We need a low driverless vehicle that drives under a storage rack, jacks it off the floor and carries it to a picking station. Pickers in our customers' warehouses walk kilometres a day, and moving the racks to them saves that. A rack weighs up to 600 kg, with its centre up to 100 mm off the middle and 500 mm above the raised deck. Its flat underside is 380 mm off the floor, and its legs leave an 850 mm square clear. I want the legs at least 30 mm up within 8 seconds, and the rack must stay up when the power goes. It also has to keep facing the same way while the vehicle turns beneath it.

Floors are dry indoor concrete with 4 mm lips at the joints. Laden speed should be at least 1 m/s. Position comes from code stickers on the floor and one in the middle of each rack's underside. It has to get through an 8-hour shift, topping up between jobs at our 48 V docks, whose contacts sit 75 mm above the floor. People walk in the same aisles, so ISO 3691-4 applies. The service crane lifts 250 kg. Batteries and wheel drives will need changing, and I don't want the lift or the top taken apart for that.

We'll build 300 a year. We're a sheet-metal and machine shop, with about €8,000 for tooling on the whole product, so no press dies or injection moulds. Aim for €12,000 each in parts and labour. Bought motors and safety gear will eat most of that, so watch how many you use.

# The design

## What the rack asks for

Vehicle and rack together weigh about 800 kg, or 7.85 kN. A load 100 mm off centre moves the common centre 75 mm. With the rack's centre 500 mm above the raised deck, the common centre is about 700 mm up.

The vehicle must turn inside the legs. An 850 mm square puts its corners 601 mm from the middle. A body of 630 x 940 mm with 145 mm corners and 18 mm bumpers sweeps a radius of 530 mm.

The code under the rack must be seen from the vehicle's centre, so lift and turntable both need an open middle.

## Three choices that set the layout

| Question | Option | Result |
|---|---|---|
| Lifting | Scissor, 400 mm arms folded to 70 mm | Arms at 10°: 6.4 kN / tan 10° = 36 kN on the actuator; blocks the centre |
| | Four separate electric screws | Open centre, but four motors and drivers |
| | **Four screws geared to one motor** | Open centre, one motor, screws cannot get out of step |
| Grip | Driven wheels pressed down by springs | Springs can use only the empty 200 kg: 0.98 kN of grip at 0.5 friction, and a 4 mm lip takes 1.2 kN |
| | **Driven wheels on rockers with the rear casters** | Grip grows with the load: about 1.7 kN |
| Rack's heading | Steer every wheel, never turn the body | Four steering drives |
| | **Two driven wheels and a turning deck** | One more motor |

The cost aim decides the first and third questions. It also left only one safety scanner, at the front; more must be added to watch round the rack's legs.

## Six wheels on an uneven floor

Each rocker pivots 150 mm behind the driven wheel and carries a caster behind it. The two front casters share a beam on a central pivot. These three pivots keep all six wheels down.

With the load centred and the casters trailing, the driven wheels bear (330/480) x (230/380) = 42% of the weight, and the drives' own weight adds a little. Each rocker's bearings stand 76 mm apart. The wheel's and caster's combined load falls between them, so neither is levered upward.

Two polyurethane springs under the beam resist roll. Rockers meet rubber buffers first and steel stops at 3°.

**Wheel drive.** Setting off at 0.5 m/s² with 2% rolling resistance takes 560 N, or 25 N m a wheel. A 750 W servo through 20:1 gives 2.39 x 20 x 0.9 = 43 N m. Its 150 rpm on a 180 mm wheel is 1.4 m/s, held to 1.2.

## Lifting in the height left over

The rails stand at 356 mm when down, 24 mm under the rack, and the stroke is 60 mm.

- **Force.** A 400 W servo drives a 12:1 reducer, a 26-tooth pinion, a 132-tooth hollow gear and four 52-tooth screw gears. That is 24:1 in all. Through Tr24 x 5 screws it gives 10.4 kN at 10.4 mm/s; rack, deck and carriage need about 6.4 kN.
- **Worst screw.** With the load 100 mm off at the worst angle, and 0.5 kN for deck and carriage, (5.9 x (1 + √((100/92)² + (100/159)²)) + 0.5) / 4 = 3.5 kN, before braking adds to it. Its double-row bearing has a static rating of 12.9 kN.
- **Holding.** The screws' lead angle is 4.2°, below the friction angle of bronze on steel. The motor also has a brake. Even with no friction in the screws, the load would put only 6.4 kN x 5 mm / (2π x 24) = 0.21 N m on it, a sixth of the motor's rated torque.
- **Side loads.** Two steel posts in bronze bushes take them.

The driver limits current to 1.2 times rated, so an overrun reaches 12.5 kN. The estimated 90 MPa in the lift table's wings is still to be tested.

## Turning the deck

A bought four-point slewing ring with a 210 mm bore leaves the camera's view open. Its 156 outer teeth and a 30:1 reducer make 180:1, which gives 1.27 x 180 x 0.8 = 183 N m. A 600 kg rack one metre square has about 100 kg m² of inertia, so 1 rad/s² takes about 100 N m. Nothing electrical turns with the deck, so there is no slip ring.

## What 300 a year allows

| Pieces | Material | Process |
|---|---|---|
| Belly plate | S355 | laser, drill, weld |
| Webs, outriggers, posts | S235 | laser, fold where needed, weld |
| Rocker arms, beam, drive plates | S355 | laser, bore |
| Lift table, carriage | 6061 | laser, bore seats in one set-up |
| Lift screws, guide posts | C45 | turn, grind |
| Nuts, bushes | phosphor bronze | turn |
| Gears | 42CrMo4 | turn or laser, hob |
| Deck carrier; deck plate | 6061; 5052 | laser, rout |
| Shells, panels, bands | DC01 | laser; corners of the end pieces rolled |
| Skirt | 5052 | laser, roll |
| Upper cover | ABS | vacuum forming |
| Stop cups | DC01 | spinning |
| Tyres | NBR rubber | pressed and cured on C45 hubs |

The tooling limit rules out pressed shells. It leaves simple tools for cover, tyres and cups. Flat blanks with tabs locate themselves for welding. The webs' pads and lugs under the lift table are faced after welding, so distortion does not reach the gears.

Motors, reducers, bearings, casters, slewing ring, battery, drivers, sensors and safety controller are bought.

## Wires that must move

Only rockers and carriage carry moving cables. Their motor leads hang in free loops from grommets in the electrics tray. Most long runs follow a duct on each side. One plug disconnects the control panel, which is also the battery's door.

## Building it and getting back in

1. Weld, face, drill and coat the frame.
2. Lower in the rockers and beam, then the finished lift table.
3. Fit the wired tray, carriage and slewing ring.
4. Fit the lift drive from below and the wheel drives from the sides.
5. Add shells, battery, panel, bumpers and cover, then the deck.

A wheel drive comes out sideways after bumpers, side panel and wheel; the bumpers' ends overlap the panel, which is lowered 4 mm to clear the cover's lip, and three screws hold the drive's plate. The battery slides out at the rear once the control panel and two screws are out. The lift drive drops through a belly hatch. The turn drive needs deck and carriage off.

## Check against the brief

The model below still lacks two changes asked for here, the pressure-sensitive strips under the cover and sensing round the rack's legs. They must be made before release.

| Target | Verdict |
|---|---|
| 600 kg, 100 mm off centre | Lift bearings have margin; frame to be load-tested |
| Passes under 380 mm | Met: 356 mm |
| Legs 30 mm up | To be tested: 36 mm, less 1.5 mm of estimated deck sag; an off-centre load also tilts the rack, and its legs stand outside the rails. That tilt has to be worked out, and may take 4.5 mm at most |
| Within 8 s | Met: 5.8 s for the full stroke, before ramps |
| Stays up without power | Met by lead angle and brake: 0.21 N m at most, on a 1.27 N m motor |
| Turns inside the legs, rack's heading kept | Met: 530 mm sweep against 601 mm |
| 1 m/s laden | Met on the straight: 1.2 m/s. Bends are held to 0.8 |
| 4 mm lips | Met with the load centred. Missed from standstill with it 100 mm forward: 1.8 kN needed, 1.3 kN of grip. The control then backs off 200 mm and takes a run: 800 x 0.5 x 0.2 = 80 J, while raising the front casters' 3.7 kN by 4 mm takes 15 J |
| Floor and rack codes | Views are open: one camera looks down from 108 mm, one up through the deck from 89 mm under the rack. Lenses that focus there must still be chosen |
| 8-hour shift | To be tested: 1.44 kWh averages 180 W over 8 h, and laden rolling alone takes about 190 W, so it depends on top-ups. The 24 V side adds up to 137 W; driving nonstop would then need (327 - 180) x 8 = 1.2 kWh more, or 49 minutes at 30 A, before losses. Energy per job and time at the dock have to be worked out |
| 48 V dock, contacts at 75 mm | Height met: bars 18 mm high, centred at 75 mm. They lie 17 mm behind the bumper's nose, so we must ask you for the reach and spacing of the docks' contacts |
| 250 kg crane | About 200 kg estimated; to be weighed. Two M10 threads under the disc take eye bolts |
| Battery and wheel drives | Met: lift and deck stay in place |
| ISO 3691-4 | Missed at the gap over the cover, where a hand can be caught, and at the carried rack's legs; the rest to be assessed |
| €12,000 and €8,000 tooling | Not costed; parts, labour and tools must be priced before release, with the scanners still to be added. One lift motor and laser-cut blanks serve them |

Weak spots:

- With only contact edges to guard the rear and sides, reversing is held to 0.08 m/s and spinning to 12° a second. A half turn takes 15 s. Slowness alone won't free a trapped leg, so each side panel carries a 520 mm contact edge that stops the wheels. It is glued on and plugs into a bumper's edge, whose circuit it shares. But a carried rack's legs stand at least 425 mm out, past the side edges' 333 mm, and can strike someone unfelt. Scanners that watch round the legs must be added.
- The gap between deck and cover closes to 6.7 mm over the cover's flat top, with no sensor watching it. Protection of hands is missed there, and is the first point for the safety assessment. The cover must rest on pressure-sensitive strips that stop the lowering when a hand is caught on it; their trip force and room to move have to be worked out.
- With the load 100 mm back, the weight on the rocker pivots has its centre about 72 mm ahead of them and 645 mm above. The nose lifts at 9.81 x 72/645 = 1.1 m/s², so setting off is limited to 0.5.
- Stopping at 0.8 m/s² in a bend taken at 0.25 m/s² sideways needs an estimated friction of 0.46 at the lighter wheel. A dusty floor may not give that. In bends the control therefore halves both, to 0.4 and 0.125 m/s². That halves the wheel's forces and takes no more weight off it, so 0.23 is enough. Speed there is held to 0.8 m/s, which stops in 0.8 x 0.2 + 0.8²/(2 x 0.4) = 0.96 m, within the scanner's 1.5 m field. The tail swings out in a bend, where only edges guard it, so turning is held to 12° a second there too. It costs trip time: a bend of 1 m radius is taken at 0.21 m/s instead of 0.5. Braking tests on dust must still show that the wheels grip.

design.py (build123d, millimetres) builds the pieces and their assembly, and ends with product, the parts list, where each made piece names the folder of its shop programs. Its other words: bodies: what moves as one, the first standing still; joins: how the copies of a body hold; joints: a tree, each at 0 in the pose drawn; stops: copies that meet at the end of a range; couples: gears, screws, belts and cables; rolls: how it runs on the floor; cables: drawn only; order: each copy with the way it comes from, and how far; show: about six seconds of the product at work; along: threaded on before the wire is fixed; bends: pressed aside as the other moves; carries: the load of its use; yearly: how many are made in a year; spec: the ratings, loads, sizes and flows of such a product; drives: what moves each axis; tools: tool points with their payload. Part 1 of 5:

FILE: design.py
"""Jacking warehouse AGV, 600 kg: two driven wheels on rockers, a four-screw lift and a turning deck."""

from collections import namedtuple
from functools import cache
from math import acos, cos, degrees, pi, radians, sin, tan

from build123d import *


X, Y, Z = Vector(1, 0, 0), Vector(0, 1, 0), Vector(0, 0, 1)  # right, forward, up; the panel is at the rear
SIDES = (1, -1)


def polar(r, angle, about=(0, 0)):
    return about[0] + r * cos(radians(angle)), about[1] + r * sin(radians(angle))


def circle_of(d, count, start=0, about=(0, 0)):
    return [polar(d / 2, start + k * 360 / count, about) for k in range(count)]


def fourfold(x, y):
    return [(x, y), (-x, y), (-x, -y), (x, -y)]


# ---------------------------------------------------------------- stock sheet and plate
T_CUP, T_SKIN, T_PANEL, T_BRACKET, T_DECK, T_TRAY = 1.21, 1.52, 1.9, 3.04, 3.42, 4.76
T_WEB, T_BELLY, T_PAD, T_SPACER, T_TABLE, T_ARM = 6.35, 7.94, 9.53, 12.7, 15.88, 19.05
T_POST, T_CARRIER = T_WEB, T_TABLE
PITCH = {3: 0.5, 4: 0.7, 5: 0.8, 6: 1, 8: 1.25, 10: 1.5}
CLEAR = {3: 3.4, 4: 4.5, 5: 5.5, 6: 6.6, 8: 9, 10: 11}
SLOT_PLAY, SLIP = 0.3, 0.04  # tabs in laser-cut slots; turned spigots and journals in their bores
DOWEL_PLAY = 0.03  # in the piece that comes off its dowels

# ---------------------------------------------------------------- shell
BODY_W, BODY_L, BODY_R = 630, 940, 145
SIDE_X, END_Y = BODY_W / 2, BODY_L / 2
CORNER_X, CORNER_Y = SIDE_X - BODY_R, END_Y - BODY_R
GROUND, SHELL_TOP, SEAM_Y, SEAM_GAP = 25, 280, 300, 0.6
BAND_Z, TONGUE_Z, TONGUE_TOP_W, TONGUE_W = 245, 192, 340, 240
LOW_SCREW_Z, BAND_SCREW_Z, END_POST_X, SEAM_SCREW_Y = 40, 262, 157, (SEAM_Y - 13, SEAM_Y + 13)
LAMP_Z, LAMP_H, LAMP_ARC, LAMP_DEEP = 224, 10, 70, 7
BUMPER_H, BUMPER_OUT, BUMPER_Y, GROMMET_HOLE = 30, 18, 265, 6
STEM_H, STEM_T, RIB_H, RIB_T = 10, 2, 18, 2  # the carrier's T-section
EDGE_WALL = 2  # the contact edge is hollow for 10, and switches after 2
EDGE_LEAD = (-SIDE_X - STEM_T - RIB_T - 1, BUMPER_Y + 5, 0)
SIDE_EDGE_L = 2 * (BUMPER_Y - 5)  # a contact edge on each side panel, between the bumpers' ends
EDGE_PLUG = (2.5, 12)  # where it plugs into a bumper's edge: out from the shell, and above the edge's middle
STOP_Y, STOP_Z, CUP_D, CUP_DEPTH, CUP_RIM_D, CUP_R = -240, 135, 62, 12, 78, 3  # the stop button stands 10 out of its cup, inside the bumpers
SONAR_HOLE, SWITCH_HOLE = 18.5, 22.3  # M18 sensors; IEC 60947-5-1 panel switches
COVER_OUT, COVER_Z, COVER_SHOULDER_Z, COVER_TOP, COVER_T = 7, 276, 284, 290, 3.6
COVER_SHOULDER, COVER_SCREW_IN = 14, 30
COLLAR_H, COLLAR_W, COLLAR_SLOPE, DIMPLE_D, DIMPLE = 2.5, 10, 20, 16, 3  # a collar round the cover's opening, dimples for its screws
SCAN_SLOT, SCAN_SLOT_Z = (276, 38), 169  # scanner's window in the front
CHARGE_SIZE, CHARGE_Z = (100, 30, 16), 75  # charging contacts in the front
DOCK_SENSOR_AT = (-92, 305)  # looks down at the coded strip before the charger
SERVICE_AT = {"Charging socket": (-120, 110), "Brake release": (120, 110), "Antenna": (0, 222)}  # in the front, as seen from outside

# ---------------------------------------------------------------- control panel
PANEL_W, PANEL_Z, PANEL_R = 284, 70, 55
PANEL_SCREWS = [(s * x, z) for x, z in ((93, 77), (135, 220)) for s in SIDES]
PANEL_WINDOW_W, PANEL_WINDOW_Z, PANEL_WINDOW_R = 254, (86, 241), 18  # the panel is the battery's door
SCREEN, SCREEN_CUT, SCREEN_LIT, SCREEN_Z, SCREEN_DEPTH = (132, 102), (119, 93), (97, 56), 146, 26
SCREEN_SCREWS, CLAMP_DRAW = [(-30, 0), (30, 0)], 0.7  # the screws draw the clamp so far, as a spring
PANEL_SOCKET, PANEL_SOCKET_Z, PANEL_PLUG = (70, 14, 16), 228, (34, 16, 12)  # one plug frees the door
CONTROL_X = 103
CONTROL_AT = {"Reset button": (-CONTROL_X, 223), "Charge gauge": (-CONTROL_X, 174), "Start button": (-CONTROL_X, 125),
              "Power lamp": (CONTROL_X, 223), "Main switch": (CONTROL_X, 160)}

# ---------------------------------------------------------------- deck
DECK_W, DECK_L, DECK_R, DECK_TOP = 600, 916, 130, 316
DISC_D, DISC_GAP, EYE_D, WINDOW_D, WINDOW_T = 428, 1, 60, 76, 3
DECK_SCREWS = fourfold(276, 160) + fourfold(267, 267) + fourfold(106, 267)
RAIL_L, RAIL_H, RAIL_FOOT, RAIL_Y = 510, 40, 28, 372
RAIL_SLOT, RAIL_SLOT_Z, RAIL_SLOT_X, RAIL_SCREW_X, RAIL_SCREW_IN = (26, 9), 22, (-222, -106, 106, 222), (-243, -81, 81, 243), 14
CARRIER_SIZE, CARRIER_R, CARRIER_EYE_D = (580, 780), 70, 84
MAGNET_D, MAGNET_T, MAGNET_SPOTS = 12, 3, circle_of(380, 8, 22.5)
PRY_SPOTS, PRY_D, PRY_DEPTH, PRY_NOTCH = circle_of(DISC_D + 2 * DISC_GAP, 2), 16, 5, (12, 10)  # a screwdriver gets under the disc
EYE_BOLTS = circle_of(360, 2, 90)  # M10 under the disc, to hoist the deck or the empty vehicle
GREASE_HOLE_D = 30  # under the disc, over each lift screw and guide post: they are greased from above with the deck down
Z_CARRIER = DECK_TOP - T_DECK - T_CARRIER  # 6.7 over the cover; with the rated load on the rails its corners sag 1.5

# ---------------------------------------------------------------- running gear
Z_BELLY = GROUND + T_BELLY
WHEEL_D, WHEEL_W, TRACK, RIM_D, RIM_BORE, WHEEL_WEB, WHEEL_DISH = 180, 50, 560, 156, 142, 12, 7
AXLE_Z, WHEEL_PILOT_D, WHEEL_SCREWS = WHEEL_D / 2, 24, circle_of(42, 6)
# The frame stands on the three pivots, and the driven wheels bear 44% of the laden weight. With 600 kg 100 off centre and 500 over the raised deck:
#   the 0.8 m/s2 stop asks a friction of 0.34 of the lighter wheel, and a floor of 0.5 gives 1.08 m/s2;
#   in a bend at 0.25 m/s2 sideways it would ask 0.46, so both are halved there;
#   the nose lifts at 1.1 m/s2, and the vehicle sets off at 0.5;
#   an inner caster lifts at 1.2 m/s2 sideways (0.72 during the stop), and bends are held to 0.125;
#   no caster bears more than 255 kg of its 400. With the load centred, a 5 mm lip takes 1360 N of the wheels' 1730 N of grip.
ARM_X, PIVOT_Y, PIVOT_Z, ROCK = 231, -150, 80, 3  # the face between arm and drive plate; ROCK in degrees each way, to the steel stops
PIN_D, PIN_SEAT_D, PIN_TIGHT, PIN_COLLAR_D, PIN_COLLAR, PIN_NECK_D = 25, 35, 0.06, 48, 4, 31
PIN_REACH, PIN_NUT, PIN_PITCH = (36, 5.5), (52, 11), 1.5  # from the plate to its bearings, which stand 76 apart; M35 x 1.5
PIVOT_BEARING, PIVOT_SHIM = (25, 52, 15), (42, 52, 0.5)  # 6205; DIN 988, chosen from 0.1 to 1.0 to suit the dowels' pitch as measured
PIVOT_FLOAT = 0.05  # the end play that the shim leaves in each seat
SEAT_DEPTH = PIVOT_BEARING[2] + PIVOT_SHIM[2] + PIVOT_FLOAT
SEAT_W, SEAT_FOOT_W, SEAT_FOOT_H, SEAT_SCREW_X, SEAT_DOWEL_X, SEAT_SHOULDER_D = 68, 108, 12, 45, 28, 46
BUFFER_D, BUFFER_H, BUFFER_LEVER, BUFFER_SQUEEZE = 25, 15, 87, 2.5  # a rocker meets its buffer at 1 degree, and squeezes it so far before the steel stop
ARM_STOP_Z = Z_BELLY + BUFFER_H - BUFFER_SQUEEZE  # the outriggers' toes; there the gearmotor is still 4 clear of table and belly
ROLL_SPRING_D, ROLL_SPRING_H, ROLL_SPRING_X = 40, 30, 95  # each is squeezed 2 under the level beam and 7 at its stop: 250 N m a degree against roll, 530 N m in all
ARM_END, JOINT_DOWEL_D = 50, 8  # the arm ends so far behind the axle; the drive plate slips on its dowels, and is screwed on its outer face
JOINT_SCREWS, JOINT_DOWELS = [(-60, 0), (-101, 32), (-101, -19)], [(-64, 33), (-64, -21)]  # from the axle; the heads lie inside and outside the wheel's rim
CASTER_X, CASTER_Y, CASTER_H, CASTER_WHEEL_D, CASTER_TRAIL, CASTER_HOLE_D = 215, 355, 105, 75, 25, 150
CASTER_PLATE, CASTER_PLATE_T, CASTER_SCREWS = (120, 90), 6, fourfold(50, 35)
CASTER_W, CASTER_LEG = 64, 5  # over both treads; the fork's sheet
DRIVE_TILT = 3  # the motor rises a little toward its tail, to clear the belly
DRIVE_BOX, DRIVE_BOX_L, DRIVE_INPUT, DRIVE_NOSE_D, DRIVE_RATIO = 90, 92, (92, -48), 64, 20
DRIVE_SCREWS = circle_of(90, 4, 45)
DRIVE_FLANGE = TRACK / 2 - WHEEL_W / 2 + WHEEL_DISH - ARM_X
DRIVE_FLANGE_T = DRIVE_FLANGE - T_ARM - 2.5  # the wheel's screws end 1.45 inside it
GUARD_L, GUARD_W, GUARD_H, GUARD_SCREW_Y = 200, 52, 50, 75
Motor = namedtuple("Motor", "size length pilot circle screw shaft shaft_l torque")
MOTOR_750 = Motor(80, 152, 70, 90, 6, 19, 35, 2.39)
MOTOR_400 = Motor(60, 128, 50, 70, 5, 14, 30, 1.27)
MOTOR_FLANGE, MOTOR_RPM = 8, 3000
MOTOR_PLUG, MOTOR_PLUG_OUT = (16, 20, 18), 12

# ---------------------------------------------------------------- welded frame
BELLY_INSET, CAMERA_HOLE_D, WHEEL_NOTCH = 2, 100, (251, 80)
WEB_X, WEB_L, WEB_TOP, WEB_LOW, WEB_STEP_Y, WEB_BEND_R = 126, 860, 133, 56, (295, 325), 8  # the beam stops on their low ends
WEB_LUG_Y, WEB_LUG_X, WEB_LUG_STOCK, WEB_TAB_Y, TAB_L, TAB_H = (60, 122), 97, 0.8, (-170, 170), 50, 6
WEB_PAD_Y, WEB_PAD_RUN = (145, 175), 8  # the lift table rests on a pad beside each of its screws
CROSS_WEB_Y, OUTRIGGER_Y, OUTRIGGER_L, OUTRIGGER_TOE, OUTRIGGER_TAB_X = (-216, 278), (PIVOT_Y - 66, PIVOT_Y + 66), 118, 54, 45
HATCH_D, HATCH_SLOT = 98, (72, 200)  # round the lift's flange and along its motor, which come out downward
HATCH_SCREWS, HATCH_RIM = [(x, y) for x in (-60, 108) for y in (-200, -73, 54)], 9
SIDE_POST_W, POST_W, POST_FLANGE, TRAY_POST_FLANGE, TRAY_POST_SCREW = 50, 26, 38, 30, 20
TRAY_POSTS = [(155, -270, 270), (-155, -270, 270), (252, 267, 90), (-252, 267, 90), (95, 410, 90), (-95, 410, 90)]  # x, y, way that its back faces
Z_TABLE, Z_TRAY, Z_POST = 151, 195, COVER_TOP - DIMPLE - COVER_T

# ---------------------------------------------------------------- lift
STROKE, OVERTRAVEL, MODULE, BACKLASH = 60, 2, 2, 0.1  # the sensors end the stroke; the hard stops lie beyond it
HOLLOW_TEETH, SCREW_TEETH, PINION_TEETH, RING_TEETH = 132, 52, 26, 156
LIFT_RATIO, TURN_RATIO = 12, 30
STATION_R = MODULE * (HOLLOW_TEETH + SCREW_TEETH) / 2
SCREW_ANGLES, POST_ANGLES = (60, 120, 240, 300), (0, 180)
SCREW_SPOTS, POST_SPOTS = [polar(STATION_R, a) for a in SCREW_ANGLES], [polar(STATION_R, a) for a in POST_ANGLES]
LIFT_PINION, LIFT_MOTOR_TURN = (0, -MODULE * (HOLLOW_TEETH + PINION_TEETH) / 2), -25
TABLE_LOBE, TABLE_WING, TABLE_WING_ROOT, TABLE_NOTCH = 44, (420, 76), 160, (80, 144)
LIFT_OVERLOAD = 1.2  # the lift's driver is set to so many times rated current at most: 12.5 kN, and 90 MPa in the wings' roots at the hard stop
TABLE_SCREWS, TABLE_DOWELS, DOWEL_D = fourfold(110, 100), [(110, 76), (-110, -76)], 6
Z_TABLE_TOP = Z_TABLE + T_TABLE
HOUSING_D, HOUSING_FLANGE_D, HOUSING_FLANGE_T, HOUSING_L, HOUSING_SCREW_D, HOUSING_SHOULDER_D = 58, 88, 6, 26, 72, 41
SCREW_BEARING, HOLLOW_BEARING = (20, 47, 20.6), (80, 100, 10)  # 3204 (C0 12.9 kN; the current limit gives 3.1 kN, up or down), 61816
CIRCLIP, CIRCLIP_GROOVE = (41, 49.5, 1.75), 1.85  # DIN 472, 47
HOLLOW_SEAT_D = HOLLOW_BEARING[1] - 0.03  # N7
GEAR_LIFT, GEAR_HUB_D = 9, 29  # the gears' underside above the table
Z_GEAR = Z_TABLE_TOP + GEAR_LIFT
SCREW_D, SCREW_LEAD, SCREW_TOP, JOURNAL_D, LOCK_D, LOCK_L = 24, 5, 290, 20, 16, 23  # Tr24 x 5; M16 for the locknut
JOURNAL_TIGHT, GEAR_PLAY, LOCK_WASHER, NUT_WASHER = 0.012, 0.03, (17, 30, 3), (6.4, 12, 1.6)  # m5, F7; ISO 7089
THREAD_DEPTH, THREAD_TIP, THREAD_ANGLE, SCREW_COLLAR, SCREW_RELIEF = 2.75, 1.8, 30, 3, 7.5  # DIN 103; the flanks have 0.2 of play
KEY_W, KEY_L, KEYSEAT_DEPTH, KEYWAY_DEPTH = 6, 14, 3.5, 2.8  # DIN 6885
NUT_D, NUT_FLANGE_D, NUT_FLANGE_T, NUT_L, NUT_SPIGOT, NUT_SCREW_D = 36, 66, 10, 35, 4, 54
NUT_CHAMFER = 3  # past the thread's root, so that no feather is left at either end
NUT_FLOAT, NUT_HOLE_COUNT = 0.6, 12  # each slot in the carriage spans the step between two holes of a nut
GUIDE_D, GUIDE_PLAY, GUIDE_FOOT_D, GUIDE_SPIGOT_D, GUIDE_SPIGOT, GUIDE_FOOT = 25, 0.05, 31, 24, 6, 8
BUSH_RECESS_D, BUSH_RECESS, STOP_CAP_D, STOP_CAP_T = 31, 14, 30, 9
COLUMN_D, COLUMN_BORE, COLUMN_TOP, COLUMN_SEAT, COLUMN_SCREWS = 85, 50, 248, 4, circle_of(65, 4)
HOLLOW_HUB_D, HOLLOW_RIM_D, HOLLOW_SHOULDER_D, SPOKES, SPOKE_W = 130, 234, 95, 6, 20
CAMERA_SIZE, CAMERA_H, CAMERA_SCREWS, CAMERA_PLUG = 60, 43, fourfold(23, 23), (34, 0, 24)
BOX_D, BOX_PILOT_D, BOX_SCREW_D, BOX_SHAFT_D, BOX_SHOULDER, BOX_SHAFT_L, BOX_KEY = 60, 40, 52, 14, 5, 35, 5  # size 60 reducer
LIFT_INPUT = (66, -81)
LIFT_FLANGE_D, LIFT_FLANGE_T, LIFT_SPIGOT_D, LIFT_FLANGE_BORE = 92, 6, 68, 32  # the pinion passes through the spigot's seat
LIFT_FLANGE_SCREWS = fourfold(38, 14)
PINION_HUB_D, PINION_HUB, PINION_W, PINION_RECESS_D, PINION_KEYWAY_DEPTH = 28, 13, 22, 20, 2.3
PINION_SEAT = BOX_SHAFT_L - BOX_SHOULDER + 0.5

# ---------------------------------------------------------------- carriage and turntable
RING_H, RING_STEP, RING_BORE, RING_RACE_D, RING_INNER_D, RING_OUTER_D, RING_TOOTH_Z = 32, 3, 210, 254, 230, 280, (10, 30)
RING_INNER_SCREWS, RING_OUTER_SCREWS = circle_of(RING_INNER_D, 8, 22.5), circle_of(RING_OUTER_D, 8, 22.5)
RING_INNER_DOWELS, RING_OUTER_DOWELS = circle_of(RING_INNER_D, 2), circle_of(RING_OUTER_D, 2)
RING_DOWEL_IN, DECK_DOWEL_L = 12, 35  # the dowels are pressed so deep into each ring; the deck's end 5.6 under the disc
DOWEL_SLOT, CARRIER_SLOT_DEPTH = (8, 6.05), 13  # one dowel of each ring stands in a reamed hole, the other in a slot that points at it
SPACER_D, SPACER_BORE = 302, 256
Z_SPACER = Z_CARRIER - T_SPACER
Z_RING = Z_SPACER - RING_H
Z_CARRIAGE = Z_RING - T_ARM
CARRIAGE_LOBE, CARRIAGE_NOSE_Y, CARRIAGE_BORE, TURN_POCKET_D, TURN_POCKET = 36, 198, 120, 87, 8
SKIRT_Z, SKIRT_TOP, SKIRT_PLAY, SKIRT_GAP = 226, Z_CARRIER - 3, 0.1, 6  # at full lift its lower edge is still inside the cover
CARRIAGE_GAP = SKIRT_PLAY + T_SKIN + SKIRT_GAP
TURN_BOX_D, TURN_BOX_L, TURN_FLANGE, TURN_PILOT, TURN_SCREW_D = 70, 74, (86, 4), (64, 7), 79  # size 64 reducer with a flange output
TURN_OUTPUT, TURN_SPIGOT, TURN_DOWEL_D = (40, 19.5), (20, 3), 5  # ISO 9409-1-31.5-7-M5
TURN_DOWEL, *TURN_PINION_SCREWS = circle_of(31.5, 8)
CARRIAGE_FLAT = STATION_R * cos(pi / 6) + CARRIAGE_LOBE
SKIRT_FLAT, SKIRT_SCREWS = CARRIAGE_FLAT + SKIRT_PLAY + T_SKIN, [(30, 0), (150, 0), (210, 0), (270, -15), (270, 15)]  # the way that a flat faces, and the place along it; the flag's screws hold a fifth flat
TURN_PINION = (0, MODULE * (RING_TEETH + PINION_TEETH) / 2)
BUSH_L = Z_CARRIAGE - OVERTRAVEL - Z_TABLE_TOP - GUIDE_FOOT
GUIDE_TOP = Z_CARRIAGE - BUSH_RECESS + STROKE + OVERTRAVEL
FLAG_ANGLE, FLAG_REACH, VANE_W, VANE_Z, FLAG_SCREWS, ZERO_R, ZERO_W = -30, 28, 6, 214, (11, 23), 80, 12
SENSOR_SCREWS, SENSOR_GAP, SENSOR_FLOOR, SENSOR_BEAM, SENSOR_LEAD = [(-14, 0), (14, 0)], 10, 5, 16, (18, 4, 2)
VANE_TIP = (SENSOR_FLOOR + SENSOR_BEAM) / 2  # 5.5 past the beam, and as far from the slot's floor
SENSOR_STAND_R, SENSOR_STAND_W, SENSOR_STAND_SCREWS = SKIRT_FLAT + FLAG_REACH + VANE_TIP, 38, [(19, -10), (19, 10)]

# ---------------------------------------------------------------- electrics
Z_TRAY_TOP = Z_TRAY + T_TRAY
TRAY_INSET, TRAY_Y, TRAY_GAP, BATTERY_BAY, CABLE_WAY, CABLE_WAY_Y = 8, 418, 3, (130, -217), (170, 55), 245
BATTERY, BATTERY_Y, BATTERY_Z, BATTERY_FOOT, BATTERY_SCREWS = (236, 204, 148), -324, 89, 20, [(-72, -113), (72, -113)]
BATTERY_PINS, BATTERY_PIN_D = [(-58, 32), (58, 32)], 8  # x and height on its front; they enter the rear cross web
SHELF, SHELF_Y, SHELF_FOOT, SHELF_SCREWS = (180, 220), -340, 28, fourfold(107, 68)
DUCT, DUCT_AT, DUCT_SCREWS = (50, 190, 60), [(s * 272, -30) for s in SIDES], [(0, -70), (0, 70)]
NOSE_Y, NOSE_W, NOSE_TOP, NOSE_FOOT, NOSE_SCREWS = 455, 124, 104, 40, [(-50, -26), (50, -26)]
SCANNER_SIZE, SCANNER_H, SCANNER_Y, SCANNER_SCREWS = 60, 82, 422, fourfold(20, 16)
SHROUD_Z, SHROUD_REAR, SHROUD_FRONT, SHROUD_SCREWS = 150.5, (36, 389), (136, 467), [(-24, 377), (24, 377)]
GLAND_D, GLAND_THROAT = 14, 9
GLANDS = [(297, 125, 8), (297, 160, 5), (-297, 125, 8), (-297, 160, 5), (95, 260, 8), (95, 236, 5)]  # x, y and cable, where the motors' loops hang from the tray
CHARGE_SCREW_X = (-38, 38)
BOARD, BOARD_R, BOARD_T, BOARD_AT, BOARD_SCREWS, STANDOFF_H = (150, 100), 3, 1.6, Pos(-195, -335) * Rot(0, 0, 90), fourfold(70, 45), 10
BOARD_PLUGS = {name: (x, y) for y, names in ((40, ("lamp 1", "lamp 2", "sonar 1", "lamp 3", "lamp 4", "sonar 2", "sounder")),
                                             (-40, ("supply", "left bus", "battery", "zero", "low", "high", "right bus")))
               for name, x in zip(names, range(-45, 46, 15))} | {"panel": (-30, 20), "safety": (28, 20), "bars": (45, 20), "computer": (60, -20)}
Unit = namedtuple("Unit", "size base screws plugs")  # a case on a base plate, with its plugs on top
EAR_T, PLUG_H = 3, 8


def rows(pitch_x, pitch_y, *names):
    """Plugs on a grid, row by row from the rear."""
    return {name: (pitch_x * (i - (len(row) - 1) / 2), pitch_y * (j - (len(names) - 1) / 2)) for j, row in enumerate(names) for i, name in enumerate(row)}


DRIVER = Unit((76, 126, 36), (76, 146), [(0, -68), (0, 68)], rows(22, 42, ("supply", "bus in", "encoder"), ("resistor", "bus out", "speed"), ("motor", "safe stop", "release")))
COMPUTER = Unit((136, 96, 42), (156, 96), fourfold(73, 35), {"board": (-50, -30), "up": (-20, -30), "down": (10, -30), "scanner": (40, -30), "antenna": (-50, 30)})
CONVERTER = Unit((66, 96, 34), (66, 116), [(-20, -53), (20, 53)], rows(30, 60, ("board", "plus"), ("safety", "minus")))
SAFETY = Unit((136, 96, 26), (156, 96), fourfold(73, 35), rows(22, 34, ("stop 2", "edge 2", "supply", "board", "stop 1", "edge 1"),
                                                              ("driver 2", "speed 2", "coil 1", "coil 2", "speed 1", "driver 1"),
                                                              ("dock", "driver 4", "release", "scanner", "driver 3", "coil 3")) | {"pilot": (0, 17)})
CONTACTOR = Unit((46, 54, 40), (30, 76), [(0, -33), (0, 33)], {"in": (-10, -15), "out": (-10, 15), "coil and mirror contact": (15, 0)})
FUSE = Unit((50, 76, 30), (50, 96), [(0, -43), (0, 43)], rows(26, 26, ("in", "out"), ("control", "precharge"), ("charge",)))
BLOCK = Unit((60, 90, 30), (60, 110), [(0, -50), (0, 50)], rows(19, 24, ("minus", "precharge", "plus"), ("converter", "charge", "socket"), ("2", "4"), ("3", "1")))
RESISTOR = Unit((30, 50, 24), (30, 70), [(0, -30), (0, 30)], rows(0, 30, ("a",), ("b",)))
SPEAKER_SIZE, SPEAKER_H, SPEAKER_AT, SPEAKER_SCREWS = 56, 28, (-190, -200), fourfold(22, 22)
ON_TRAY = {"Servo driver": (DRIVER, [(245, 165), (-245, 165), (210, 335), (-210, 335)]), "Computer": (COMPUTER, [(80, 325)]),
           "Converter": (CONVERTER, [(-265, -200)]), "Safety relay": (SAFETY, [(-85, 325)]),
           "Contactor": (CONTACTOR, [(215, -280), (215, -365), (190, -195)]), "Fuse holder": (FUSE, [(160, -350)]), "Distribution block": (BLOCK, [(270, -210)]),
           "Resistor": (RESISTOR, [(170, 215), (-170, 215), (260, -366)])}


# ================================================================ features that many pieces share
Holes = namedtuple("Holes", "kind spots along d depth blind")  # kind: plain, tapped, reamed or sunk (for a countersunk screw of size d)


def level(z, spots):
    return [(x, y, z) for x, y in spots]


def down(kind, z, spots, d, depth, blind=False):
    return Holes(kind, level(z, spots), -Z, d, depth, blind)


def up(kind, z, spots, d, depth, blind=False):
    return Holes(kind, level(z, spots), Z, d, depth, blind)


def sink_d(d):
    return 2.24 * d + 0.2  # ISO 10642 head, just under flush


def pilot_depth(holes):
    """How deep a blind hole is drilled at its full diameter."""
    return holes.depth + (3 * PITCH[holes.d] if holes.kind == "tapped" else 1 if holes.kind == "reamed" else 0)


def hole_shape(holes):
    """One hole, from the origin along +z."""
    r = (CLEAR[holes.d] if holes.kind == "sunk" else holes.d) / 2
    side = [(r, 0), (r, holes.depth)]
    if holes.kind == "sunk":
        side[:1] = [(sink_d(holes.d) / 2, 0), (r, sink_d(holes.d) / 2 - r)]
    tip = holes.depth
    if holes.blind:
        core = r - {"tapped": PITCH.get(holes.d, 0) / 2, "reamed": 0.1}.get(holes.kind, 0)
        side += [(core, holes.depth), (core, pilot_depth(holes))] if core < r else []
        tip = pilot_depth(holes) + core / tan(radians(59))
    return Solid.revolve(Face(Wire.make_polygon([(x, 0, z) for x, z in [(0, 0), *side, (0, tip)]])), 360, Axis.Z)


def drill(*groups):
    """Takes groups of holes out of the part that is being built."""
    add([Plane(spot, z_dir=holes.along).location * hole_shape(holes) for holes in groups for spot in holes.spots], mode=Mode.SUBTRACT)


def outline(corners, plane=Plane.XY):
    """A sketch through corners (x, y) or (x, y, radius)."""
    with BuildSketch() as flat:
        with BuildLine():
            Polyline([c[:2] for c in corners], close=True)
        make_face()
        for x, y, radius in (c for c in corners if len(c) == 3):
            fillet(flat.vertices().sort_by_distance((x, y, 0))[0], radius)
    face = flat.face()
    return Sketch([plane * (face if face.normal_at().Z > 0 else -face)])


def mirrored(half):
    """Corners for x >= 0, and back through their images."""
    return half + [(-c[0], *c[1:]) for c in reversed(half) if c[0]]


def broken(corners):
    """Corners (r, z) or (r, z, chamfer) of a turned section, with the chamfers drawn in."""
    points = []
    for before, corner, after in zip([corners[-1], *corners], corners, [*corners[1:], corners[0]]):
        here = Vector(corner[:2])
        points += [tuple(here + (Vector(near[:2]) - here).normalized() * corner[2])[:2] for near in (before, after)] if len(corner) == 3 else [corner]
    return points


def section(corners):
    return outline(broken(corners), Plane.XZ)


def bent_strip(corners, t, radius, plane=Plane.XZ):
    """The section of sheet whose outer face runs through corners, turning left at each."""
    points = [Vector(c) for c in corners]
    normals = [Z.cross((b - a).normalized()) for a, b in zip(points, points[1:])]
    inner = [p + (m + n) * (t / (1 + m.dot(n))) for p, m, n in zip(points, [normals[0], *normals], [*normals, normals[-1]])]
    rounded = lambda row, r: [(p.X, p.Y, r) if 0 < k < len(row) - 1 else (p.X, p.Y) for k, p in enumerate(row)]
    return outline(rounded(points, radius + t) + rounded(inner[::-1], radius), plane)


def end_strip(out, radius):
    """In plan: a strip of skin round the rear end, from seam to seam, its outer face so far outside the shell."""
    x, y, seam = SIDE_X + out, END_Y + out, SEAM_Y + SEAM_GAP / 2
    return bent_strip([(-x, -seam), (-x, -y), (x, -y), (x, -seam)], T_SKIN, radius - T_SKIN, Plane.XY)


def round_the_end(sketch, from_y):
    """A section (x: outside the shell, y: height) run along the side from from_y, round the corner and on to the middle of the front."""
    face = Plane.XZ * sketch.face()
    corner = Axis((CORNER_X, CORNER_Y, 0), Z)
    start = Pos(SIDE_X, CORNER_Y) * face
    return [Solid.extrude(start, Y * (from_y - CORNER_Y)), Solid.revolve(start, 90, corner), Solid.extrude(start.rotate(corner, 90), X * -CORNER_X)]


def carriage_plan(gap=0):
    """The carriage's outline: a hexagon round the six stations, drawn out to a nose for the turn drive."""
    stations = circle_of(2 * STATION_R, 6)
    with BuildSketch() as plan:
        Polygon(*stations[:2], (0, CARRIAGE_NOSE_Y), *stations[2:], align=None)
        offset(amount=CARRIAGE_LOBE + gap)
    return plan.sketch


def gear_plan(teeth):
    """Involute teeth at 20 degrees, one of them on +x."""
    pitch = MODULE * teeth / 2
    base, tip, root = pitch * cos(radians(20)), pitch + MODULE, pitch - 1.25 * MODULE
    involute = lambda r: tan(acos(min(base / r, 1))) - acos(min(base / r, 1))
    half = lambda r: degrees((pi * MODULE / 2 - BACKLASH) / (2 * pitch) + involute(pitch) - involute(r))
    foot, edges = max(base, root), []
    for k in range(teeth):
        at = lambda r, side, turn=k: polar(r, turn * 360 / teeth + side * half(r))
        for side in SIDES:
            edges.append(Edge.make_three_point_arc(at(foot, side), at((foot + tip) / 2, side), at(tip, side)))
            edges += [Edge.make_line(at(root, side), at(foot, side))] if foot > root else []
        edges += [Edge.make_line(at(tip, -1), at(tip, 1)), Edge.make_line(at(root, 1), at(root, -1, k + 1))]
    face = Face(Wire(edges))
    return Sketch([face if face.normal_at().Z > 0 else -face])


LOW, HIGH = (Align.CENTER, Align.CENTER, Align.MIN), (Align.CENTER, Align.CENTER, Align.MAX)


# ================================================================ shell, band, cover and panel
def skin_holes(z, out):
    """The screw holes of a rear strip at height z, from so far outside the shell."""
    return [Holes("plain", [(s * END_POST_X, -END_Y - out, z) for s in SIDES], Y, CLEAR[5], 2 * T_SKIN, False),
            *[Holes("plain", [(s * (SIDE_X + out), -SEAM_SCREW_Y[1], z)], X * -s, CLEAR[5], 2 * T_SKIN, False) for s in SIDES]]


def corner_way(side):
    return Vector(side, -1, 0).normalized()


def corner_spot(side, out, z):
    return Vector(side * CORNER_X, -CORNER_Y, z) + corner_way(side) * (BODY_R + out)


def band_holes():
    """Screws into the posts, a bolt in each corner, and the sonar in the middle."""
    return [*skin_holes(BAND_SCREW_Z, T_SKIN), Holes("plain", [(0, -END_Y - T_SKIN, BAND_SCREW_Z)], Y, SONAR_HOLE, 2 * T_SKIN, False),
            *[Holes("plain", [corner_spot(s, 3, BAND_SCREW_Z)], -corner_way(s), CLEAR[5], 6, False) for s in SIDES]]


def corner_plane(side, arc):
    """Upright through a rear corner's axis, where an arc about the corner's middle begins."""
    return Plane(Pos(side * CORNER_X, -CORNER_Y) * Rot(0, 0, -90 + side * 45 - arc / 2) * Plane.XZ.location)


def end_shell():
    """What both ends share; drawn at the rear."""
    with BuildPart() as shell:
        extrude(Pos(0, 0, GROUND) * end_strip(0, BODY_R), SHELL_TOP - GROUND)
        drill(*skin_holes(LOW_SCREW_Z, 0), *band_holes())
        for side in SIDES:  # slots for the corner lamps
            with BuildSketch(corner_plane(side, LAMP_ARC)):
                with Locations((BODY_R, LAMP_Z)):
                    Rectangle(10, LAMP_H)
            revolve(axis=Axis((side * CORNER_X, -CORNER_Y, 0), Z), revolution_arc=LAMP_ARC, mode=Mode.SUBTRACT)
    return shell.part


REAR = Plane.XZ.offset(END_Y)  # the shell's rear face, looking out
CLINCH_HOLE = 5.4  # for M4 self-clinching nuts


def make_rear_shell():
    low, high = PANEL_WINDOW_Z
    with BuildPart() as shell:
        add(end_shell())
        extrude(outline(mirrored([(PANEL_WINDOW_W / 2, low, PANEL_WINDOW_R), (PANEL_WINDOW_W / 2, high, 5)]), REAR), -T_SKIN, mode=Mode.SUBTRACT)
        with BuildSketch(REAR):
            with Locations(PANEL_SCREWS):
                Circle(CLINCH_HOLE / 2)
        extrude(amount=-T_SKIN, mode=Mode.SUBTRACT)
    return shell.part


def make_front_shell():
    with BuildPart() as shell:
        add(end_shell())
        with BuildSketch(REAR):  # windows for scanner and charging contacts, holes for socket, key switch and antenna
            with Locations((0, SCAN_SLOT_Z)):
                RectangleRounded(*SCAN_SLOT, 10)
            with Locations((0, CHARGE_Z)):
                RectangleRounded(CHARGE_SIZE[0] + 4, CHARGE_SIZE[1] + 4, 5)
            with Locations(list(SERVICE_AT.values())):
                Circle(SWITCH_HOLE / 2)
        extrude(amount=-T_SKIN, mode=Mode.SUBTRACT)
    return shell.part


def make_end_band():
    with BuildPart() as band:
        extrude(Pos(0, 0, BAND_Z) * end_strip(T_SKIN, BODY_R + T_SKIN - 0.2), SHELL_TOP - BAND_Z)
        drill(*band_holes())
    return band.part


def make_side_panel():
    with BuildPart() as panel:
        with BuildSketch():
            with Locations((0, GROUND)):
                Rectangle(2 * SEAM_Y - SEAM_GAP, SHELL_TOP - GROUND, align=(Align.CENTER, Align.MIN))
            with Locations([(s * SEAM_SCREW_Y[0], z) for s in SIDES for z in (LOW_SCREW_Z, BAND_SCREW_Z)]):
                Circle(CLEAR[5] / 2, mode=Mode.SUBTRACT)
            with Locations((STOP_Y, STOP_Z)):
                Circle(CUP_D / 2 + T_CUP + 1.5, mode=Mode.SUBTRACT)
            with Locations((-EDGE_LEAD[1], LOW_SCREW_Z)):  # for the contact edge's lead
                Circle(GROMMET_HOLE / 2, mode=Mode.SUBTRACT)
        extrude(amount=T_SKIN)
    return panel.part


def make_side_band():
    end = SEAM_Y - SEAM_GAP / 2
    with BuildPart() as band:
        extrude(outline(mirrored([(TONGUE_W / 2, TONGUE_Z, 15), (TONGUE_TOP_W / 2, BAND_Z, 15), (end, BAND_Z), (end, SHELL_TOP)])), T_SKIN)
        drill(down("plain", T_SKIN, [(s * SEAM_SCREW_Y[0], BAND_SCREW_Z) for s in SIDES], CLEAR[5], T_SKIN))
    return band.part


COVER_SCREWS = fourfold(SIDE_X - COVER_SCREW_IN, SEAM_Y) + fourfold(END_POST_X, END_Y - COVER_SCREW_IN)
COVER_IN = -COVER_SHOULDER - 4  # where the rim's section ends and the flat top begins


def cover_line(t):
    """The cover's section, t under its outer face: skirt with draft, sloping shoulder and top."""
    points = [Vector(COVER_OUT, COVER_Z), Vector(COVER_OUT - 0.5, COVER_SHOULDER_Z), Vector(COVER_OUT - COVER_SHOULDER, COVER_TOP), Vector(COVER_IN, COVER_TOP)]
    normals = [Z.cross((b - a).normalized()) for a, b in zip(points, points[1:])]
    moved = [p + (m + n) * (t / (1 + m.dot(n))) for p, m, n in zip(points, [normals[0], *normals], [*normals, normals[-1]])]
    return [(moved[0].X, COVER_Z), *[(p.X, p.Y, 8 - t) for p in moved[1:-1]], (moved[-1].X, moved[-1].Y)]


def cover_body(t, floor):
    """All that lies under the cover's outer face and t from it, down to floor; with the collar that turns spills away from the opening."""
    line, top, shift, run = cover_line(t), COVER_TOP - t, t * tan(radians(COLLAR_SLOPE / 2)), 1 / tan(radians(COLLAR_SLOPE))
    with BuildPart() as body:
        add(round_the_end(outline([*([(line[0][0] + 0.5, floor)] if floor < COVER_Z else []), *line, (COVER_IN, floor)]), 0))
        mirror(about=Plane.YZ)
        mirror(about=Plane.XZ)
        with BuildSketch(Plane.XY.offset(floor)):
            RectangleRounded(BODY_W + 2 * COVER_IN, BODY_L + 2 * COVER_IN, BODY_R + COVER_IN)
        extrude(amount=top - floor)
        loft([Pos(0, 0, top + rise) * carriage_plan(CARRIAGE_GAP + COLLAR_W + (COLLAR_H - rise) * run - shift) for rise in (0, COLLAR_H)], ruled=True)
        r = DIMPLE_D / 2 + shift
        dimple = Solid.revolve(outline([(0, -DIMPLE), (r, -DIMPLE, 4 + t), (r + (DIMPLE + 1) * run, 1), (0, 1)], Plane.XZ).face(), 360, Axis.Z)
        add([Pos(*spot, top) * dimple for spot in COVER_SCREWS], mode=Mode.SUBTRACT)
    return body.part


def make_upper_cover():
    with BuildPart() as cover:
        add(cover_body(0, COVER_Z))
        add(cover_body(COVER_T, COVER_Z - 1), mode=Mode.SUBTRACT)
        extrude(Pos(0, 0, Z_POST) * carriage_plan(CARRIAGE_GAP), 3 * COVER_T, mode=Mode.SUBTRACT)  # the carriage rises through it
        drill(down("plain", COVER_TOP - DIMPLE, COVER_SCREWS, CLEAR[6], COVER_T))
    return cover.part


def make_control_panel():
    with BuildPart() as panel:
        with BuildSketch():
            add(outline(mirrored([(PANEL_W / 2, PANEL_Z, PANEL_R), (PANEL_W / 2, BAND_Z - SEAM_GAP / 2)])))
            with Locations((0, SCREEN_Z)):
                Rectangle(*SCREEN_CUT, mode=Mode.SUBTRACT)
            with Locations(list(CONTROL_AT.values())):
                Circle(SWITCH_HOLE / 2, mode=Mode.SUBTRACT)
            with Locations(PANEL_SCREWS):
                Circle(CLEAR[4] / 2, mode=Mode.SUBTRACT)
        extrude(amount=T_PANEL)
    return panel.part


def make_screen_clamp():
    """A stirrup that is screwed to the screen's back and stands on the panel."""
    x, leg = SCREEN[0] / 2, SCREEN_DEPTH + CLAMP_DRAW - T_PANEL
    with BuildPart() as clamp:
        extrude(bent_strip([(-x, leg), (-x, -T_SKIN), (x, -T_SKIN), (x, leg)], T_SKIN, T_SKIN), 15, both=True)
        drill(down("plain", 0, SCREEN_SCREWS, CLEAR[4], T_SKIN))
    return clamp.part


def make_stop_cup():
    r, t, top = CUP_D / 2, T_CUP, CUP_DEPTH
    with BuildPart() as cup:
        revolve(outline([(SWITCH_HOLE / 2, 0), (r - 1, 0, CUP_R), (r, top, CUP_R), (CUP_RIM_D / 2, top), (CUP_RIM_D / 2, top - t),
                         (r + t - 0.05, top - t, CUP_R - t), (r - 1 + t - 0.05, -t, CUP_R + t), (SWITCH_HOLE / 2, -t)], Plane.XZ), Axis.Z)
    return cup.part


CARRIER_SECTION = [(0, -STEM_H / 2), (STEM_T, -STEM_H / 2), (STEM_T, -RIB_H / 2), (STEM_T + RIB_T, -RIB_H / 2),
                   (STEM_T + RIB_T, RIB_H / 2), (STEM_T, RIB_H / 2), (STEM_T, STEM_H / 2), (0, STEM_H / 2)]
CARRIER_FROM, CARRIER_DEEP = BUMPER_Y + 10, STEM_T + RIB_T
BUMPER_CARRIER_HOLES = [*[Holes("sunk", [(s * (SIDE_X + CARRIER_DEEP), y, 0) for y in SEAM_SCREW_Y], X * -s, 5, CARRIER_DEEP, False) for s in SIDES],
                        Holes("sunk", [(s * END_POST_X, END_Y + CARRIER_DEEP, 0) for s in SIDES], -Y, 5, CARRIER_DEEP, False)]


def make_bumper_carrier():
    """A T-section round the front, on which the contact edge is snapped."""
    with BuildPart() as carrier:
        add(round_the_end(outline(CARRIER_SECTION), CARRIER_FROM))
        mirror(about=Plane.YZ)
        drill(*BUMPER_CARRIER_HOLES)
    return carrier.part


# ================================================================ deck
RAIL_SCREWS = [(x, s * (RAIL_Y - RAIL_SCREW_IN)) for s in SIDES for x in RAIL_SCREW_X]
DECK_HOLES = [down("sunk", T_DECK, DECK_SCREWS, 4, T_DECK)]
CARRIER_HOLES = [down("sunk", T_CARRIER, RING_OUTER_SCREWS, 8, T_CARRIER), down("reamed", T_CARRIER, RING_OUTER_DOWELS[:1], DOWEL_D + DOWEL_PLAY, T_CARRIER),
                 down("tapped", T_CARRIER, DECK_SCREWS, 4, 11, blind=True), down("tapped", T_CARRIER, RAIL_SCREWS, 6, T_CARRIER), down("tapped", T_CARRIER, EYE_BOLTS, 10, T_CARRIER),
                 up("tapped", 0, [(0, -ZERO_R + y) for y in FLAG_SCREWS], 3, 8, blind=True),
                 down("plain", T_CARRIER, MAGNET_SPOTS, MAGNET_D + 0.1, MAGNET_T, blind=True), down("plain", T_CARRIER, PRY_SPOTS, PRY_D, PRY_DEPTH, blind=True)]
SPACER_HOLES = [down("plain", T_SPACER, RING_OUTER_SCREWS, CLEAR[8], T_SPACER), down("plain", T_SPACER, RING_OUTER_DOWELS, CLEAR[DOWEL_D], T_SPACER)]
RAIL_HOLES = [down("plain", T_DECK, [(x, -RAIL_SCREW_IN) for x in RAIL_SCREW_X], CLEAR[6], T_DECK)]


def make_deck_plate():
    with BuildPart() as deck:
        with BuildSketch():
            RectangleRounded(DECK_W, DECK_L, DECK_R)
            Circle(DISC_D / 2 + DISC_GAP, mode=Mode.SUBTRACT)
            with Locations(PRY_SPOTS):
                RectangleRounded(*PRY_NOTCH, 2, mode=Mode.SUBTRACT)
            with Locations(RAIL_SCREWS):
                Circle(CLEAR[6] / 2, mode=Mode.SUBTRACT)
        extrude(amount=T_DECK)
        drill(*DECK_HOLES)
    return deck.part


def carrier_plate():
    with BuildPart() as plate:
        with BuildSketch():
            RectangleRounded(*CARRIER_SIZE, CARRIER_R)
            Circle(CARRIER_EYE_D / 2, mode=Mode.SUBTRACT)
            with Locations(SCREW_SPOTS + POST_SPOTS):
                Circle(GREASE_HOLE_D / 2, mode=Mode.SUBTRACT)
        extrude(amount=T_CARRIER)
    return plate.part


def make_deck_carrier():
    """The load plate under the deck."""
    with BuildPart() as carrier:
        add(carrier_plate())
        with BuildSketch():
            with Locations(RING_OUTER_DOWELS[1]):
                SlotOverall(*DOWEL_SLOT)
        extrude(amount=CARRIER_SLOT_DEPTH, mode=Mode.SUBTRACT)
        drill(*CARRIER_HOLES)
    return carrier.part


def make_deck_spacer():
    with BuildPart() as spacer:
        with BuildSketch():
            Circle(SPACER_D / 2)
            Circle(SPACER_BORE / 2, mode=Mode.SUBTRACT)
        extrude(amount=T_SPACER)
        drill(*SPACER_HOLES)
    return spacer.part


def make_disc():
    """The lid over the deck's screws."""
    with BuildPart() as disc:
        with BuildSketch():
            Circle(DISC_D / 2)
            Circle(EYE_D / 2, mode=Mode.SUBTRACT)
        extrude(amount=T_DECK)
    return disc.part


def make_window():
    with BuildPart() as window:
        Cylinder(WINDOW_D / 2, WINDOW_T, align=LOW)
    return window.part


def make_rail():
    """The rack stands on the two rails, so that the whole stroke lifts it."""
    with BuildPart() as rail:
        extrude(bent_strip([(-RAIL_FOOT, 0), (0, 0), (0, RAIL_H)], T_DECK, T_DECK, Plane.YZ), RAIL_L / 2, both=True)
        fillet(rail.edges().filter_by(Axis.Y).group_by(Axis.Z)[-1], 3)
        with BuildSketch(Plane.XZ):
            with Locations([(x, RAIL_SLOT_Z) for x in RAIL_SLOT_X]):
                SlotOverall(*RAIL_SLOT)
        extrude(amount=T_DECK, mode=Mode.SUBTRACT)
        drill(*RAIL_HOLES)
    return rail.part


# ================================================================ welded frame
def spots_of(places, spots):
    """Spots of a piece, as they lie in plan under each of its places."""
    return [tuple((place * Pos(x, y)).position)[:2] for place in places for x, y in spots]


WALL_X, WALL_Y = SIDE_X - T_SKIN, END_Y - T_SKIN
SIDE_POSTS = [Pos(s * WALL_X, e * SEAM_Y) * Rot(0, 0, 90 - s * 90) for s in SIDES for e in SIDES]
END_POSTS = [Pos(s * END_POST_X, e * WALL_Y) * Rot(0, 0, e * 90) for e in SIDES for s in SIDES]
TRAY_POST_PLACES = [Pos(x, y) * Rot(0, 0, turn) for x, y, turn in TRAY_POSTS]
LONG_WEBS = [Rot(0, 0, turn) * Pos(WEB_X, 0) for turn in (0, 180)]
CROSS_WEBS = [Pos(0, y) for y in CROSS_WEB_Y]
OUTRIGGERS = [Pos(s * (WEB_X + T_WEB), y) * Rot(0, 0, 90 - s * 90) for y in OUTRIGGER_Y for s in SIDES]
PIVOTS = [Plane((s * (ARM_X - T_ARM / 2), PIVOT_Y, PIVOT_Z), x_dir=Y * -s, z_dir=X * -s).location for s in SIDES]
PIVOTS += [Plane((0, CASTER_Y, PIVOT_Z), x_dir=-X, z_dir=Y).location]  # each in the middle of its plate, z along the pin, y up
SEATS = [pivot * Rot(0, turn, 0) * Pos(0, 0, -1.5 * T_ARM - reach) for pivot in PIVOTS for turn, reach in zip((0, 180), PIN_REACH)]
SEAT_SCREWS, SEAT_DOWELS = ([tuple((seat * Pos(s * x, 0, T_ARM / 2)).position)[:2] for seat in SEATS for s in SIDES] for x in (SEAT_SCREW_X, SEAT_DOWEL_X))
BUFFER_SPOTS = [(s * (ARM_X - T_ARM / 2), PIVOT_Y + e * BUFFER_LEVER) for s in SIDES for e in SIDES]
ROLL_SPRING_SPOTS = [(s * ROLL_SPRING_X, CASTER_Y) for s in SIDES]
LIFT_PLACE = Pos(*LIFT_PINION) * Rot(0, 0, LIFT_MOTOR_TURN)
CASTER_SPOTS = [(CASTER_X, -CASTER_Y), (-CASTER_X, -CASTER_Y), (CASTER_X, CASTER_Y), (-CASTER_X, CASTER_Y)]
BELLY_HOLES = [down("tapped", T_BELLY, SEAT_SCREWS + ROLL_SPRING_SPOTS, 8, T_BELLY), down("reamed", T_BELLY, SEAT_DOWELS, DOWEL_D, T_BELLY), up("tapped", 0, HATCH_SCREWS, 4, T_BELLY),
               down("tapped", T_BELLY, BUFFER_SPOTS + spots_of([Pos(0, SHELF_Y)], SHELF_SCREWS) + spots_of([Pos(0, NOSE_Y)], NOSE_SCREWS), 6, T_BELLY)]


def hatch_plan():
    """The opening under the lift's drive, which runs into the camera's."""
    with BuildSketch() as plan:
        Circle(CAMERA_HOLE_D / 2)
        with Locations(LIFT_PLACE):
            Circle(HATCH_D / 2)
            Rectangle(*HATCH_SLOT, align=(Align.CENTER, Align.MIN))
        fillet(plan.vertices(), 6)
    return plan.sketch

def make_belly_plate():
    notch_x, notch_y = WHEEL_NOTCH
    with BuildPart() as belly:
        with BuildSketch():
            RectangleRounded(BODY_W - 2 * BELLY_INSET, BODY_L - 2 * BELLY_INSET, BODY_R - BELLY_INSET)
            add(hatch_plan(), mode=Mode.SUBTRACT)
            with Locations(DOCK_SENSOR_AT):
                Circle(SONAR_HOLE / 2, mode=Mode.SUBTRACT)
            with Locations(CASTER_SPOTS):
                Circle(CASTER_HOLE_D / 2, mode=Mode.SUBTRACT)
            with Locations([(s * SIDE_X, 0) for s in SIDES]):
                RectangleRounded(2 * (SIDE_X - notch_x), 2 * notch_y, 8, mode=Mode.SUBTRACT)
            for places, width in ((SIDE_POSTS, SIDE_POST_W), (END_POSTS, POST_W)):  # the posts stand in notches of the edge
                with Locations(places):
                    Rectangle(2 * T_POST, width + SLOT_PLAY, mode=Mode.SUBTRACT)
            with Locations([place * Pos(-T_POST / 2, 0) for place in TRAY_POST_PLACES]):
                Rectangle(T_POST + SLOT_PLAY, POST_W + SLOT_PLAY, mode=Mode.SUBTRACT)
            with Locations([web * Pos(T_WEB / 2, y) * Rot(0, 0, 90) for web in LONG_WEBS for y in WEB_TAB_Y], CROSS_WEBS, [o * Pos(OUTRIGGER_TAB_X, 0) for o in OUTRIGGERS]):
                Rectangle(TAB_L + SLOT_PLAY, T_WEB + SLOT_PLAY, mode=Mode.SUBTRACT)
        extrude(amount=T_BELLY)
        drill(*BELLY_HOLES)
    return belly.part


def make_hatch_cover():
    (x0, y0), (x1, y1) = HATCH_SCREWS[0], HATCH_SCREWS[-1]
    with BuildPart() as cover:
        with BuildSketch():
            with Locations(((x0 + x1) / 2, (y0 + y1) / 2)):
                RectangleRounded(x1 - x0 + 2 * HATCH_RIM, y1 - y0 + 2 * HATCH_RIM, HATCH_RIM)
            Circle(CAMERA_HOLE_D / 2, mode=Mode.SUBTRACT)
            with Locations(HATCH_SCREWS):
                Circle(CLEAR[4] / 2, mode=Mode.SUBTRACT)
        extrude(amount=T_SKIN)
    return cover.part


def tab(x):
    """Corners of a tab under a web's lower edge."""
    return [(x - TAB_L / 2, Z_BELLY), (x - TAB_L / 2, Z_BELLY - TAB_H), (x + TAB_L / 2, Z_BELLY - TAB_H), (x + TAB_L / 2, Z_BELLY)]


WEB_HOLES = [down("tapped", Z_TABLE, [(x - WEB_X, y) for x, y in TABLE_SCREWS if x > 0], 6, T_WEB),
             down("reamed", Z_TABLE, [(x - WEB_X, y) for x, y in TABLE_DOWELS if x > 0], DOWEL_D, T_WEB)]


def folded_web():
    """A beam along the belly. Two upright pads carry the lift table; two lugs, folded in under it, locate it and hold it down."""
    (high, low), (near, far), top = WEB_STEP_Y, WEB_PAD_Y, Z_TABLE + WEB_LUG_STOCK
    pad = [(far + WEB_PAD_RUN, WEB_TOP, 8), (far, top), (near, top), (near - WEB_PAD_RUN, WEB_TOP, 8)]
    with BuildPart() as web:
        with BuildSketch(Plane.YZ):
            add(outline(mirrored([*tab(WEB_TAB_Y[1]), (WEB_L / 2, Z_BELLY), (WEB_L / 2, WEB_LOW, 8), (low, WEB_LOW, 15), (high, WEB_TOP, 8), *pad])))
            with Locations([(y, (Z_BELLY + WEB_TOP) / 2) for y in (*WEB_TAB_Y, 0)]):
                SlotOverall(60, 44, mode=Mode.SUBTRACT)
        extrude(amount=T_WEB)
        for y in (-WEB_LUG_Y[0], WEB_LUG_Y[1]):
            lug = bent_strip([(T_WEB, WEB_TOP), (T_WEB, top), (WEB_LUG_X - WEB_X, top)], T_WEB, WEB_BEND_R, Plane.XZ.offset(-y))
            extrude(lug, WEB_LUG_Y[1] - WEB_LUG_Y[0])
    return web.part


def make_long_web():
    """The four pads and the four lugs are faced to one plane in the welded frame."""
    with BuildPart() as web:
        add(folded_web())
        split(bisect_by=Plane.XY.offset(Z_TABLE), keep=Keep.BOTTOM)
        drill(*WEB_HOLES)
    return web.part


def make_cross_web():
    x = WEB_X - SLOT_PLAY / 2
    with BuildPart() as web:
        with BuildSketch(Plane.XZ):
            add(outline([(-x, Z_BELLY), *tab(0), (x, Z_BELLY), (x, WEB_TOP), (-x, WEB_TOP)]))
            with Locations([(s * 58, (Z_BELLY + WEB_TOP) / 2) for s in SIDES]):
                SlotOverall(84, 50, mode=Mode.SUBTRACT)
            with Locations([(x, BATTERY_Z + z) for x, z in BATTERY_PINS]):
                Circle(BATTERY_PIN_D / 2 + 1, mode=Mode.SUBTRACT)
        extrude(amount=T_WEB / 2, both=True)
    return web.part


def make_outrigger():
    """Its toe runs under the rocker, and is the rocker's stop; the heel bears 160 MPa at most."""
    with BuildPart() as gusset:
        extrude(outline([(0, Z_BELLY), *tab(OUTRIGGER_TAB_X), (OUTRIGGER_L, Z_BELLY), (OUTRIGGER_L, ARM_STOP_Z, 4), (OUTRIGGER_L - OUTRIGGER_TOE, ARM_STOP_Z, 25),
                         (12, WEB_TOP, 8), (0, WEB_TOP)], Plane.XZ), T_WEB / 2, both=True)
    return gusset.part


def post_holes(ys):
    return [Holes("tapped", [(0, y, z) for y in ys for z in (LOW_SCREW_Z, BAND_SCREW_Z)], -X, 5, T_POST, False),
            down("tapped", Z_POST, [(T_SKIN - COVER_SCREW_IN, 0)], 5, T_POST)]


SIDE_POST_HOLES, END_POST_HOLES = post_holes([y - SEAM_Y for y in SEAM_SCREW_Y]), post_holes([0])
TRAY_POST_HOLES = [down("tapped", Z_TRAY, [(-TRAY_POST_SCREW, 0)], 5, T_POST)]


def post(width, top, flange, holes):
    with BuildPart() as strip:
        extrude(bent_strip([(0, GROUND), (0, top), (-flange, top)], T_POST, WEB_BEND_R), width / 2, both=True)
        drill(*holes)
    return strip.part


def make_side_post():
    return post(SIDE_POST_W, Z_POST, POST_FLANGE, SIDE_POST_HOLES)


def make_end_post():
    return post(POST_W, Z_POST, POST_FLANGE, END_POST_HOLES)


def make_tray_post():
    return post(POST_W, Z_TRAY, TRAY_POST_FLANGE, TRAY_POST_HOLES)


# ================================================================ rockers, beam and wheels
PAD_TOP, PAD_UNDER = CASTER_H + T_PAD - PIVOT_Z, CASTER_H - 5 - PIVOT_Z  # above the pivot
AXLE = (-PIVOT_Y, AXLE_Z - PIVOT_Z)  # the wheel's axis on the arm
ARM_SCREWS, ARM_DOWELS = spots_of([Pos(*AXLE)], JOINT_SCREWS), spots_of([Pos(*AXLE)], JOINT_DOWELS)
ARM_HOLES = [down("tapped", T_ARM, ARM_SCREWS, 10, T_ARM), down("reamed", T_ARM, ARM_DOWELS, JOINT_DOWEL_D, T_ARM)]
DRIVE_PLATE_HOLES = [down("plain", T_ARM, spots_of([Rot(0, 0, DRIVE_TILT)], DRIVE_SCREWS), CLEAR[8], T_ARM), down("plain", T_ARM, JOINT_SCREWS, CLEAR[10], T_ARM),
                     down("reamed", T_ARM, JOINT_DOWELS, JOINT_DOWEL_D + DOWEL_PLAY, T_ARM)]
PAD_HOLES = [down("tapped", T_PAD, CASTER_SCREWS, 8, T_PAD)]
SEAT_FOOT_Y = Z_BELLY - PIVOT_Z
SEAT_HOLES = [Holes("plain", [(s * SEAT_SCREW_X, SEAT_FOOT_Y + SEAT_FOOT_H, T_ARM / 2) for s in SIDES], -Y, CLEAR[8], SEAT_FOOT_H, False),
              Holes("reamed", [(s * SEAT_DOWEL_X, SEAT_FOOT_Y, T_ARM / 2) for s in SIDES], Y, DOWEL_D, 9, True)]
HUB_HOLES = [down("plain", WHEEL_DISH + WHEEL_WEB, WHEEL_SCREWS, CLEAR[8], WHEEL_WEB)]
LEAD_IN = 0.5


def lead_in(part, d, z):
    """The mouth, at height z, of each bore of diameter d."""
    return [e for e in part.edges().filter_by(GeomType.CIRCLE) if abs(e.radius - d / 2) < 0.001 and abs(e.arc_center.Z - z) < 0.001]


def keel(x, stop_z):
    """A point of the underside, x from the pivot: a shallow V, whose flanks land flat on stops of that height."""
    return x, (stop_z - PIVOT_Z) / cos(radians(ROCK)) + abs(x) * tan(radians(ROCK))
